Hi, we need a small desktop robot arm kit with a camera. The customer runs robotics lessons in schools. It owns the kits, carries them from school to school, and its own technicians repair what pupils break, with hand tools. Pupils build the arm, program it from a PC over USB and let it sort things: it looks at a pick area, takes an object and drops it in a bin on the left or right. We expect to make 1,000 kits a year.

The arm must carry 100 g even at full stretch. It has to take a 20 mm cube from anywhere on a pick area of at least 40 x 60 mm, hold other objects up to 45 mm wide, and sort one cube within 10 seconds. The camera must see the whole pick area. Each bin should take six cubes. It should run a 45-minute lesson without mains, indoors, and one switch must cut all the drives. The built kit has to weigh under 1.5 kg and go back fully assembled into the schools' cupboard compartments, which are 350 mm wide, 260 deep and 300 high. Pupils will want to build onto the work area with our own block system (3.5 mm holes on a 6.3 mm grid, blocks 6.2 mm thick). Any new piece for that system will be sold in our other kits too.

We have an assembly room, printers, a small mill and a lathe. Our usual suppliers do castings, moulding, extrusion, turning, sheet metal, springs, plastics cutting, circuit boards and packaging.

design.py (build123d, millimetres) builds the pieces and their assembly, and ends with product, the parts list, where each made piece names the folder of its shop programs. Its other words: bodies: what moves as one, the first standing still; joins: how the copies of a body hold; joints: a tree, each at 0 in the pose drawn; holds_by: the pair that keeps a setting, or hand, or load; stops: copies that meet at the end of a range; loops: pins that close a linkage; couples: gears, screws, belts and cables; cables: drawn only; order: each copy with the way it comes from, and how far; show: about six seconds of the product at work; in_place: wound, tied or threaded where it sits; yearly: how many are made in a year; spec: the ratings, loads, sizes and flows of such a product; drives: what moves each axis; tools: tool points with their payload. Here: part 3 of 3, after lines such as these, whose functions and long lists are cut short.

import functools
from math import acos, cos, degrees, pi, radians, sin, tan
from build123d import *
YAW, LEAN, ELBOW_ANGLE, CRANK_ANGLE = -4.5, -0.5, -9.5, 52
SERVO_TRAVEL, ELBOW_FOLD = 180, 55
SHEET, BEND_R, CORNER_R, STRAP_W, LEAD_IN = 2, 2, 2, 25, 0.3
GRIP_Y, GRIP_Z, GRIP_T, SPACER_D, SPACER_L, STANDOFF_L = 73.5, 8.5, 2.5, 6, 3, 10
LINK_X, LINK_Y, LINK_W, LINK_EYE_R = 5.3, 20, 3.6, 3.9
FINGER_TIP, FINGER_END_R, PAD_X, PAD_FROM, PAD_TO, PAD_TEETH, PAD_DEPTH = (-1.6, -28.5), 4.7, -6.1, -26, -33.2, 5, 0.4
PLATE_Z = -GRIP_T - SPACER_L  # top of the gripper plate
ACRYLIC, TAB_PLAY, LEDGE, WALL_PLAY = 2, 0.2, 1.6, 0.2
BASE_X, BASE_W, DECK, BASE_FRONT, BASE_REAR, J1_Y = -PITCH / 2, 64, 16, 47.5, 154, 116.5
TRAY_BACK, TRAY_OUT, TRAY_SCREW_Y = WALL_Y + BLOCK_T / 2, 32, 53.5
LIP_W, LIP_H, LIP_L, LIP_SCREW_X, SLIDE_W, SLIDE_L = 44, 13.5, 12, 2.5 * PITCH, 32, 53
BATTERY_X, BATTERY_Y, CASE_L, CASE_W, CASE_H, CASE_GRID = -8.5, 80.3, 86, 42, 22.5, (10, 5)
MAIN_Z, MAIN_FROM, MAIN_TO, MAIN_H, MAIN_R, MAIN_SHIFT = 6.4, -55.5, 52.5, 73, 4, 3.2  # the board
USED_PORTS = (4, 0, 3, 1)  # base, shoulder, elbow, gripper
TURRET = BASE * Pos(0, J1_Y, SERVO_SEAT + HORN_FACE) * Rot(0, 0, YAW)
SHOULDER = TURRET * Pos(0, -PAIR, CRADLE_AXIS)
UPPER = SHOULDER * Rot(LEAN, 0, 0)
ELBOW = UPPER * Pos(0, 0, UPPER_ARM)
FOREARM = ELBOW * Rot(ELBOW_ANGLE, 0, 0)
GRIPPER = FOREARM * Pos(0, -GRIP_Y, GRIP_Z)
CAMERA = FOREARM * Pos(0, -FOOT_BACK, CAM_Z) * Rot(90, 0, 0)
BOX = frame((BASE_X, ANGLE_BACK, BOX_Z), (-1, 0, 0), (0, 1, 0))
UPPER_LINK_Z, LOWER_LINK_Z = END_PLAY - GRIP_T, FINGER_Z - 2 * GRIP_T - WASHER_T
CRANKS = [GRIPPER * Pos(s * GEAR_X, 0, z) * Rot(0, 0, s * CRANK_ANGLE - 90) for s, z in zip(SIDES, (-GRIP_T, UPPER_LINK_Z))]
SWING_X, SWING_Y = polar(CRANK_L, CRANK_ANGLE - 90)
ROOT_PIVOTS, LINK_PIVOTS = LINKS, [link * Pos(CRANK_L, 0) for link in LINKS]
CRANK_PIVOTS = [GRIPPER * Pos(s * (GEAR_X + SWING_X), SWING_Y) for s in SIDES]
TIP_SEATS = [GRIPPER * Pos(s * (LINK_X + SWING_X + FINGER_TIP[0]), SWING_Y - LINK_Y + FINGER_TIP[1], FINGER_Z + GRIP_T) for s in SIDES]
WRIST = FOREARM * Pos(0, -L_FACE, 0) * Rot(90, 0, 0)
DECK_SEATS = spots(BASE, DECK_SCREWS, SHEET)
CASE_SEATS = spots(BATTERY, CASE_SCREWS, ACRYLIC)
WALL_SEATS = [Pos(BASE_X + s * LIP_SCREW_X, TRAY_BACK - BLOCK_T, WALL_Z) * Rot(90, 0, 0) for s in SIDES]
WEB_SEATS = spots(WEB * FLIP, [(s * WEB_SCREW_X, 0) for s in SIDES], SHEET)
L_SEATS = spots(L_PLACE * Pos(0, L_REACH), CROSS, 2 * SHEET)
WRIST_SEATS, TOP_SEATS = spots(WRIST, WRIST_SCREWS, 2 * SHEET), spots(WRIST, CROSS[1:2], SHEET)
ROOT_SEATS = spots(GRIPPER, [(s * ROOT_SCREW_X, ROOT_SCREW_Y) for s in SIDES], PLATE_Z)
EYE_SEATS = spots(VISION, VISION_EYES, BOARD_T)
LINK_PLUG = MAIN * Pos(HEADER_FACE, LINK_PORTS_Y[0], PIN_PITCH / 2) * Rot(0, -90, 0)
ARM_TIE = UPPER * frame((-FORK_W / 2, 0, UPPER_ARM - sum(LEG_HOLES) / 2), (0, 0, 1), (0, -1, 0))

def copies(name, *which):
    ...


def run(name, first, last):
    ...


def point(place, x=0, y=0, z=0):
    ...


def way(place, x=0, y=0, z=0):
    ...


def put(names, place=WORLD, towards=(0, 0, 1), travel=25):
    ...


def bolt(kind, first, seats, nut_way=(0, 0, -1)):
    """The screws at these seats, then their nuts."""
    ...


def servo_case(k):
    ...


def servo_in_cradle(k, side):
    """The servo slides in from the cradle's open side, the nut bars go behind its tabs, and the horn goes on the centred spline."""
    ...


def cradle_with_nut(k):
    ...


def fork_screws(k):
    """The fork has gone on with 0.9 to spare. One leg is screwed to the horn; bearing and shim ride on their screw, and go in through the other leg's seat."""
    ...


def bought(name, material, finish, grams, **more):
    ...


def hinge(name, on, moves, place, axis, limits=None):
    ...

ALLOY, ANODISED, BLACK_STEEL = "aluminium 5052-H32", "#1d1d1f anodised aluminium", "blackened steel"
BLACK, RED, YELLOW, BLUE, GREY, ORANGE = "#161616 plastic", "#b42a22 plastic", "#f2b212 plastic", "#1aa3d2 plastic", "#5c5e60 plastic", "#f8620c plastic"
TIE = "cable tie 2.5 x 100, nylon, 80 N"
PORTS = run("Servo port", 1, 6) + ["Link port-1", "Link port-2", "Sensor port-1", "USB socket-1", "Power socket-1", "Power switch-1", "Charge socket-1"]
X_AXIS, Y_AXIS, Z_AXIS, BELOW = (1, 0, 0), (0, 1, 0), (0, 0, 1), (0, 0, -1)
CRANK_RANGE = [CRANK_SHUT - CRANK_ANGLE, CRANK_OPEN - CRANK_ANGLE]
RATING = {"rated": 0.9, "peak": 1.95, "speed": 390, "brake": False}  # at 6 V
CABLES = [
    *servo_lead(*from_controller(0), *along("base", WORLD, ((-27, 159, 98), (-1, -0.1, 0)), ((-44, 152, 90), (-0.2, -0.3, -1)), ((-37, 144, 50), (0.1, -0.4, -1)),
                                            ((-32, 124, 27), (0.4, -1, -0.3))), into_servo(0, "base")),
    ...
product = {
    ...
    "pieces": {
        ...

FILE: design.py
        "Battery pad": bought("double-sided foam tape 8 x 20 x 3", "foam", BLACK, 0.06),
        "Cell guard": bought("self-adhesive insulating sheet, polycarbonate, 64 x 20 x 0.5", "PC", BLACK, 0.8),
        "Servo port": bought("pin header 1x3, 2.54 mm pitch, straight, 3 A", "brass", BLACK, 0.2),
        "Link port": bought("pin header 1x4, 2.54 mm pitch, angled, 3 A", "brass", "gold", 0.3),
        "Sensor port": bought("pin header 2x7, 2.54 mm pitch, angled, 3 A", "brass", "gold", 1.1),
        "USB socket": bought("USB type B socket, angled, for boards", "brass", "steel", 3.5),
        "Power socket": bought("JST VH header B2P-VH, 2 pins, 10 A", "brass", "white plastic", 0.6),
        "Power switch": bought("sub-miniature toggle switch SPDT for boards, 28 V 3 A", "brass", "chrome", 2.5),
        "Charge socket": bought("DC socket 5.5 x 2.1, upright, for boards, centre plus, 24 V 2.5 A", "PA6", BLACK, 1.6),
        "Micro socket": bought("USB micro-B socket, upright, Molex 105133-0001, 1.8 A", "brass", "steel", 0.3),
        "Camera socket": bought("JST PH header B4B-PH-SM4-TB, 4 pins, 2 A", "brass", "white plastic", 0.4),
        "Servo plug": bought("servo lead plug, JR type, 3 contacts, 3 A", "PA6", BLACK, 0.4),
        "Link plug": bought("crimp plug 1x4 with polarising rib, 2.54 mm pitch, 3 A", "PA6", BLACK, 0.5),
        "Power plug": bought("JST VH plug VHR-2N, 2 contacts, 10 A", "PA6", "white plastic", 0.8),
        "Camera plug": bought("JST PH plug PHR-4, 4 contacts, 2 A", "PA6", "white plastic", 0.3),
        "Lead coupling": bought("servo extension lead 300 mm, JR type, with latching socket, 3 contacts, 3 A", "PA6", BLACK, 1),
        "Controller tie": bought(TIE, "pa66", BLACK, 0.3, flexible=True),
        "Arm tie": bought(TIE, "pa66", BLACK, 0.3, flexible=True),
        "Grommet": bought("split rubber grommet for a hole of 6 in sheet of 2, bore 3.8", "rubber", "black rubber", 0.2, flexible=True),
        "Lead wrap": bought("hook-and-loop cable wrap 20 x 60", "fabric", "#161616 fabric", 0.5, flexible=True),
        **{f"{kind} screw": {"bought": f"ISO7045 M3x{length}", "finish": BLACK_STEEL}
           for kind, length in (("Spline", 6), ("Crank", 5), ("Ear", 8), ("Bearing", 8), ("Wall", 12), ("Tray", 8), ("Wrist", 8), ("Foot", 8), ("Standoff", 6), ("Camera", 20))},
        **{f"{kind} screw": {"bought": f"ISO7045 M3x{length}", "finish": "zinc steel"} for kind, length in (("Stand", 6), ("Pivot", 16), ("Tip", 8), ("Board", 16), ("Lid", 8))},
        "Horn screw": {"bought": "ISO7380 M3x5", "finish": BLACK_STEEL},
        "Bracket screw": {"bought": "ISO7380 M3x8", "finish": "zinc steel"},
        "Eye screw": {"bought": "ISO7045 M2x12", "finish": "brass"},
        "Eye nut": {"bought": "ISO4032 M2", "finish": "brass"},
        **{f"{kind} nut": {"bought": "ISO4032 M3", "finish": BLACK_STEEL} for kind in ("Wall", "Foot", "Tip", "Camera")},
        **{f"{kind} nut": {"bought": "CLINCH M3", "finish": "zinc steel"} for kind in ("Bearing", "Deck", "Wrist")},
        "Bracket nut": {"bought": "ISO4032 M3", "finish": "zinc steel"},
        "Board nut": {"bought": "ISO4032 M3", "finish": "brass"},
        "Pivot nut": {"bought": "ISO10511 M3", "finish": "zinc steel"},
        "Insert": {"bought": "INSERT M3x4"},
    },
    "bodies": {
        "base": ["Base channel-1"],
        "tray": ["Tray bracket-1", *run("Wall screw", 1, 2), *run("Wall nut", 1, 2), *run("Wall block", 1, 4), *run("End block", 1, 2), *run("Floor block", 1, 2), *run("Field plate", 1, 2),
                 *run("Beam", 1, 2), *run("Long adapter", 1, 3), *run("Short adapter", 1, 2), *run("Long strip", 1, 6), *run("Short strip", 1, 4)],
        "turret": ["Servo output-1", "Horn-1", "Spline screw-1", *run("Horn screw", 1, 4), "Cradle-1", *servo_case(2), *run("Ear screw", 5, 8), *run("Nut bar", 3, 4),
                   "Bearing inner-1", "Shim-1", "Bearing screw-1", "Bearing nut-1"],
        "upper arm": [*run("U bracket", 1, 2), *run("Bracket screw", 7, 8), *run("Bracket nut", 7, 8), *run("Servo output", 2, 3), *run("Horn", 2, 3), *run("Spline screw", 2, 3),
                      *run("Horn screw", 5, 12), *run("Bearing outer", 1, 2), *run("Lead coupling", 1, 2), "Arm tie-1", "Lead wrap-1"],
        "forearm": ["Cradle-2", *servo_case(3), *run("Ear screw", 9, 12), *run("Nut bar", 5, 6), "Bearing inner-2", "Shim-2", "Bearing screw-2", "Bearing nut-2",
                    "L bracket-1", *run("Bracket screw", 9, 12), *run("Bracket nut", 9, 12), "Camera bracket-1", "Gripper foot-1", *run("Foot screw", 1, 3), *run("Foot nut", 1, 3),
                    *run("Wrist screw", 1, 2), *run("Wrist nut", 1, 2), *run("Eye spacer", 1, 2), *run("Eye screw", 1, 2), *run("Eye nut", 1, 2), "Micro socket-1",
                    "Gripper plate-1", *servo_case(4), *run("Standoff", 1, 4), *run("Standoff screw", 1, 8), *run("Spacer", 1, 3), *run("Washer", 1, 2),
                    *copies("Pivot screw", 1, 2, 7), *copies("Pivot nut", 1, 2, 7),
                    "Camera back-1", "Camera front-1", *run("Camera side", 1, 2), *run("Camera edge", 1, 2), *run("Case spacer", 1, 2), *run("Camera screw", 1, 2), *run("Camera nut", 1, 2),
                    "Vision board-1", "Lens module-1", "Lens flex-1", "Camera socket-1", "Camera plug-1", *run("Board spacer", 1, 2), *run("Board screw", 1, 2), *run("Board nut", 1, 2)],
        "drive crank": ["Drive crank-1", "Servo output-4", "Horn-4", "Spline screw-4", *run("Crank screw", 1, 2)],
        "idler crank": ["Idler crank-1"],
        **{f"{side} finger": [*copies("Finger plate", k, k + 2), f"Tip screw-{k}", f"Tip nut-{k}", *copies("Pivot screw", k + 2, k + 4), *copies("Pivot nut", k + 2, k + 4),
                              *copies("Washer", k + 2, k + 4, k + 6)] for k, side in ((1, "left"), (2, "right"))},
        **{f"{name} link": [f"Guide link-{k}"] for k, name in enumerate(("upper left", "upper right", "lower left", "lower right"), 1)},
    },
    "joins": [
        *[[f"Bearing nut-{k}", f"Cradle-{k}", "press"] for k in (1, 2)], *[[f"Deck nut-{k}", "Base channel-1", "press"] for k in (1, 2)],
        *[[f"Wrist nut-{k}", "L bracket-1", "press"] for k in (1, 2)],
        ["Controller tie-1", "Controller tub-1", "tie"], *[["Arm tie-1", held, "tie"] for held in ["U bracket-2", *run("Lead coupling", 1, 2)]],
        *[[wall, "Camera back-1", "glue"] for wall in run("Camera side", 1, 2) + run("Camera edge", 1, 2)],
        *[[wall, "Battery plate-1", "glue"] for wall in run("Battery side", 1, 2) + run("Battery end", 1, 2)],
        *[["Battery plate-2", end, "snap"] for end in run("Battery end", 1, 2)],
        # Pads and guard stick by their own tape, and peel off with the pack
        *[[pad, other, "glue"] for pad in run("Battery pad", 1, 2) for other in ("Battery plate-1", "Cell guard-1")], ["Cell guard-1", "Battery pack-1", "glue"],
        ["Lens module-1", "Vision board-1", "glue"], *[[port, "Vision board-1", "solder"] for port in ("Camera socket-1", "Micro socket-1")],
        *[[port, "Controller board-1", "solder"] for port in PORTS],
        # The plugs hold by their spring contacts, and pull off by hand
        *[[f"Servo plug-{k}", f"Servo port-{port + 1}", "press"] for k, port in enumerate(USED_PORTS, 1)],
        ["Link plug-1", "Link port-1", "press"], ["Power plug-1", "Power socket-1", "press"], ["Camera plug-1", "Camera socket-1", "press"],
        # The knurled inserts are melted in
        *[[insert, "Controller tub-1", "press"] for insert in run("Insert", 1, 6)],
        ["Stand beam-1", "Field plate-3", "press"], ["Stand beam-1", "Controller tub-1", "press"],
        *[[f"{name}-{1 + k % 2}", f"Wall block-{k + 1}", "press"] for name in ("End block", "Floor block", "Field plate", "Beam") for k in range(4)],
        *[[f"Wall block-{k + 1}", f"Short adapter-{1 + k // 2}", "press"] for k in range(4)],
        *[[pegged, f"Long adapter-{k}", "press"] for pegged, k in (("Floor block-1", 1), ("Field plate-1", 1), ("Field plate-1", 2), ("Field plate-2", 2), ("Field plate-2", 3), ("Floor block-2", 3))],
        *[[f"Wall block-{wall}", f"Long strip-{k + low}", "press"] for low in (0, 3) for wall, k in ((1, 1), (2, 1), (3, 2), (4, 3))],
        *[[f"Wall block-{1 + k % 2}", f"Short strip-{k + 1}", "press"] for k in range(4)],
    ],
    "joints": [
        hinge("base", "base", "turret", TURRET, Z_AXIS, [-SERVO_TRAVEL / 2 - YAW, SERVO_TRAVEL / 2 - YAW]),
        hinge("shoulder", "turret", "upper arm", SHOULDER, X_AXIS, [-SERVO_TRAVEL / 2 - LEAN, SERVO_TRAVEL / 2 - LEAN]),
        hinge("elbow", "upper arm", "forearm", ELBOW, X_AXIS, [ELBOW_FOLD - SERVO_TRAVEL, ELBOW_FOLD]),
        hinge("gripper", "forearm", "drive crank", CRANKS[0], BELOW, CRANK_RANGE),
        hinge("idler", "forearm", "idler crank", CRANKS[1], Z_AXIS),
        hinge("left knuckle", "drive crank", "left finger", CRANK_PIVOTS[0], Z_AXIS),
        hinge("right knuckle", "idler crank", "right finger", CRANK_PIVOTS[1], Z_AXIS),
        *[hinge(f"{level} {side} guide", "forearm", f"{level} {side} link", pivot * Pos(0, 0, z), Z_AXIS)
          for level, z in (("upper", UPPER_LINK_Z + GRIP_T / 2), ("lower", LOWER_LINK_Z + GRIP_T / 2)) for side, pivot in zip(("left", "right"), ROOT_PIVOTS)],
        {"name": "tray", "type": "slide", "on": "base", "moves": "tray", "at": [BASE_X, TRAY_SCREW_Y, DECK - SHEET], "axis": [0, -1, 0], "range": [0, TRAY_OUT],
         "holds_by": ["Tray bracket-1", "Nut bar-7"]},
    ],
    "stops": [{"joint": "tray", "at": at, "between": ["Tray bracket-1", "Tray screw-1"]} for at in (0, TRAY_OUT)],
    "loops": [{"between": [f"{level} {side} link", f"{side} finger"], "at": point(pivot, z=z), "axis": way(pivot, z=1)}
              for level, z in (("upper", UPPER_LINK_Z + GRIP_T / 2), ("lower", LOWER_LINK_Z + GRIP_T / 2)) for side, pivot in zip(("left", "right"), LINK_PIVOTS)],
    "couples": [{"follows": "idler", "drive": "gripper", "ratio": 1, "between": ["Idler crank-1", "Drive crank-1"]}],
    "drives": [{"joint": joint, "by": [f"Servo top-{k}", f"Servo output-{k}"], **RATING} for k, joint in enumerate(("base", "shoulder", "elbow", "gripper"), 1)],
    "tools": [{"on": "Gripper plate-1", "at": point(GRIPPER, 0, SWING_Y - LINK_Y + FINGER_TIP[1], PLATE_Z), "payload_kg": 0.1}],
    # Battery rail: 7.4 V from the two-cell pack, 8 A with all servos stalled; red and black lead, power plug, 10 A fuse, then two transistors that the toggle switch turns on.
    #   That switch is the stop: it cuts every drive. The servos have no brakes, and there is no fan.
    # Charging: a stock 8.4 V 1 A mains charger for two cells goes into the charge socket, which feeds the pack through a diode and a 1.5 A resettable fuse, ahead of the switch.
    # Servo rail A: 6 V, 5 A from the first TPS54560, to ports 1 to 3: shoulder on port 1, gripper on port 2, each 2 A stalled.
    # Servo rail B: 6 V, 5 A from the second, to ports 4 to 6: elbow on port 4, base on port 5.
    #   Each port has its own 2 A resettable fuse. Each servo holds its own bridge driver and potentiometer; its orange, red and brown lead brings the ATmega2560's pulse, 6 V and ground.
    #   The servos' leads are 300 long; the elbow's and the gripper's have extensions of 300. All four are tied to the controller's top, and the couplings to the upper arm.
    # Logic rail: 5 V, 0.3 A from the AMS1117, or from USB through a 0.5 A resettable fuse, for the microcontroller, the USB bridge and, by the four-wire lead
    #   from the first link port, the vision board. A diode before the AMS1117 keeps USB off the servo rails; the link's plug is keyed, and its signals pass 1k each.
    # Vision board: 3.3, 2.8 and 1.2 V from its own regulators, to the lens module by its flat lead.
    "cables": CABLES,
    "order": [
        {"put": ["Base channel-1"]},
        put(run("Deck nut", 1, 2), towards=BELOW, travel=5),
        {"group": "rear wall", "steps": [{"put": ["Wall block-3"]}, put("Short adapter-2", towards=X_AXIS), put("Wall block-4", towards=X_AXIS), put(run("Long strip", 5, 6), towards=BELOW),
                                         put("Tray bracket-1", towards=Y_AXIS), *bolt("Wall", 1, WALL_SEATS)]},
        put("@rear wall", towards=(0, -1, 0), travel=SLIDE_L), put("Nut bar-7", towards=BELOW, travel=6), put(run("Tray screw", 1, 2)),
        put("Base cradle-1"), *bolt("Bracket", 1, DECK_SEATS),
        {"group": "battery case", "steps": [{"put": ["Battery plate-1"]}, put(run("Battery side", 1, 2), travel=5), put(run("Battery end", 1, 2), travel=6)]},
        put("@battery case", travel=40), *bolt("Bracket", 5, CASE_SEATS),
        {"group": "floor", "steps": [{"put": ["Floor block-1"]},
                                     *[put(name, towards=X_AXIS) for name in ("Long adapter-1", "Field plate-1", "Long adapter-2", "Field plate-2", "Long adapter-3", "Floor block-2")]]},
        put("@floor", towards=(0, -1, 0)), put(run("End block", 1, 2), towards=(0, -1, 0)), put(run("Beam", 1, 2), towards=(0, -1, 0)),
        {"group": "front wall", "steps": [{"put": ["Wall block-1"]}, put("Short adapter-1", towards=X_AXIS), put("Wall block-2", towards=X_AXIS),
                                          put(["Long strip-4", *run("Short strip", 3, 4)], towards=BELOW)]},
        put("@front wall", towards=(0, -1, 0)), put(run("Long strip", 1, 3) + run("Short strip", 1, 2)),
        *servo_in_cradle(1, 1),
        cradle_with_nut(1), put("@cradle 1"), put(run("Horn screw", 1, 4) + ["Spline screw-1"]), *servo_in_cradle(2, -1),
        {"group": "upper arm", "steps": [{"put": ["U bracket-1"]}, put("U bracket-2", UPPER), *bolt("Bracket", 7, WEB_SEATS)]},
        put("@upper arm", UPPER, travel=40), *fork_screws(1),
        cradle_with_nut(2),
        {"group": "wrist", "steps": [{"put": ["L bracket-1"]}, put(run("Wrist nut", 1, 2), WRIST, BELOW, 5), put("Camera bracket-1", WRIST), put("Gripper foot-1", WRIST),
                                     put(run("Wrist screw", 1, 2), WRIST), *bolt("Foot", 1, TOP_SEATS)]},
        {"group": "forearm", "steps": [{"put": ["@cradle 2"]}, put("@wrist", FOREARM, (0, -1, 0), 40), *bolt("Bracket", 9, L_SEATS), *servo_in_cradle(3, 1)]},
        put("@forearm", UPPER, travel=45), *fork_screws(2),
        {"group": "gripper", "steps": [
            {"put": ["Gripper plate-1"]}, put(run("Standoff", 1, 4), GRIPPER, BELOW), put(run("Standoff screw", 1, 4), GRIPPER),
            # The horn centres the servo on the plate before its ears are screwed down
            put(servo_case(4) + ["Servo output-4"], GRIPPER, BELOW), put("Horn-4", GRIPPER, travel=8), put(run("Standoff screw", 5, 8), GRIPPER, BELOW, 35),
            put(run("Spacer", 1, 3), GRIPPER), put("Drive crank-1", GRIPPER), put(run("Crank screw", 1, 2) + ["Spline screw-4"], GRIPPER),
            put("Idler crank-1", GRIPPER), put(run("Guide link", 1, 2), GRIPPER), put(copies("Pivot screw", 1, 2, 7), GRIPPER),
            put(run("Pivot screw", 3, 6), GRIPPER), put(run("Washer", 5, 8), GRIPPER, BELOW), put(run("Finger plate", 1, 2), GRIPPER, BELOW), put(run("Finger plate", 3, 4), GRIPPER, BELOW),
            *bolt("Tip", 1, TIP_SEATS), put(run("Washer", 1, 4), GRIPPER, BELOW), put(run("Guide link", 3, 4), GRIPPER, BELOW), put(run("Pivot nut", 1, 7), GRIPPER, BELOW, 14)]},
        put("@gripper", GRIPPER, (0, -1, 0), 30), *bolt("Foot", 2, ROOT_SEATS),
        {"group": "vision board", "steps": [{"put": ["Vision board-1"]}, put(["Camera socket-1", "Micro socket-1"], CAMERA, BELOW), put(["Lens module-1", "Lens flex-1"], CAMERA, Y_AXIS, 20)]},
        {"group": "camera", "steps": [{"put": ["Camera back-1"]}, put(run("Camera side", 1, 2), CAMERA), put(run("Camera edge", 1, 2), CAMERA),
                                      put(run("Board screw", 1, 2), CAMERA, BELOW), put(run("Board spacer", 1, 2) + run("Eye spacer", 1, 2), CAMERA), put("@vision board", CAMERA),
                                      put(run("Board nut", 1, 2), CAMERA), *bolt("Eye", 1, EYE_SEATS),
                                      put(run("Case spacer", 1, 2), CAMERA), put("Camera front-1", CAMERA), put(run("Camera screw", 1, 2), CAMERA)]},
        put("@camera", CAMERA, travel=10), put(run("Camera nut", 1, 2), CAMERA, BELOW, 6), put("Camera plug-1", CAMERA, BELOW, 12),
        {"group": "battery", "steps": [{"put": ["Battery pack-1"]}, put("Cell guard-1", towards=BELOW, travel=5), put(run("Battery pad", 1, 2), towards=BELOW, travel=5)]},
        {"put": ["@battery"], "path": [[0, 0, CASE_H + ACRYLIC + 0.5], [0, -CASE_W, 0]]}, put("Battery plate-2", travel=6),
        {"group": "controller board", "steps": [{"put": ["Controller board-1"]}, put(PORTS, BOX)]},
        {"group": "controller", "steps": [{"put": ["Controller tub-1"]}, put(run("Insert", 1, 4), BOX), put(run("Insert", 5, 6), BOX, BELOW),
                                          {"put": ["@controller board"], "path": [way(BOX, z=0.01), way(BOX, x=MAIN_SHIFT), way(BOX, z=30)]},
                                          {"put": ["Controller tie-1"], "in_place": "threaded"}, put("Controller lid-1", BOX), put(run("Lid screw", 1, 4), BOX),
                                          put("Stand angle-1", BOX, BELOW), put(run("Stand screw", 1, 2), BOX, BELOW),
                                          put("Stand beam-1", towards=BELOW, travel=6), put("Field plate-3", towards=BELOW, travel=6)]},
        put("@controller", towards=Y_AXIS), put(run("Stand screw", 3, 4)), put(run("Servo plug", 1, 4) + ["Power plug-1"], BOX), put("Link plug-1", LINK_PLUG),
        *[put(name, ARM_TIE, Y_AXIS, 10) for name in run("Lead coupling", 1, 2)], {"put": ["Arm tie-1"], "in_place": "tied"}, {"put": run("Lead wrap", 1, 2), "in_place": "wound"},
        put("Grommet-1", towards=X_AXIS, travel=6), put("Grommet-2", towards=(-1, 0, 0), travel=6),
    ],
    "show": [
        {"move": {"tray": TRAY_OUT, "base": 6, "shoulder": 5, "elbow": ELBOW_FOLD, "gripper": 8}, "seconds": 1.3},
        {"move": {"shoulder": 30.5, "elbow": 40.5, "gripper": -10}, "seconds": 0.9},
        {"move": {"gripper": -32}, "seconds": 0.5},
        {"move": {"shoulder": 14, "elbow": 22}, "seconds": 0.7},
        {"move": {"base": 38, "shoulder": 34, "elbow": 22}, "seconds": 1},
        {"move": {"gripper": 5}, "seconds": 0.5},
        {"move": {"base": 0, "shoulder": 0, "elbow": 0, "gripper": 0}, "seconds": 1.2},
    ],
    "spec": {"grams": 1200, "volts": 7.4},
}
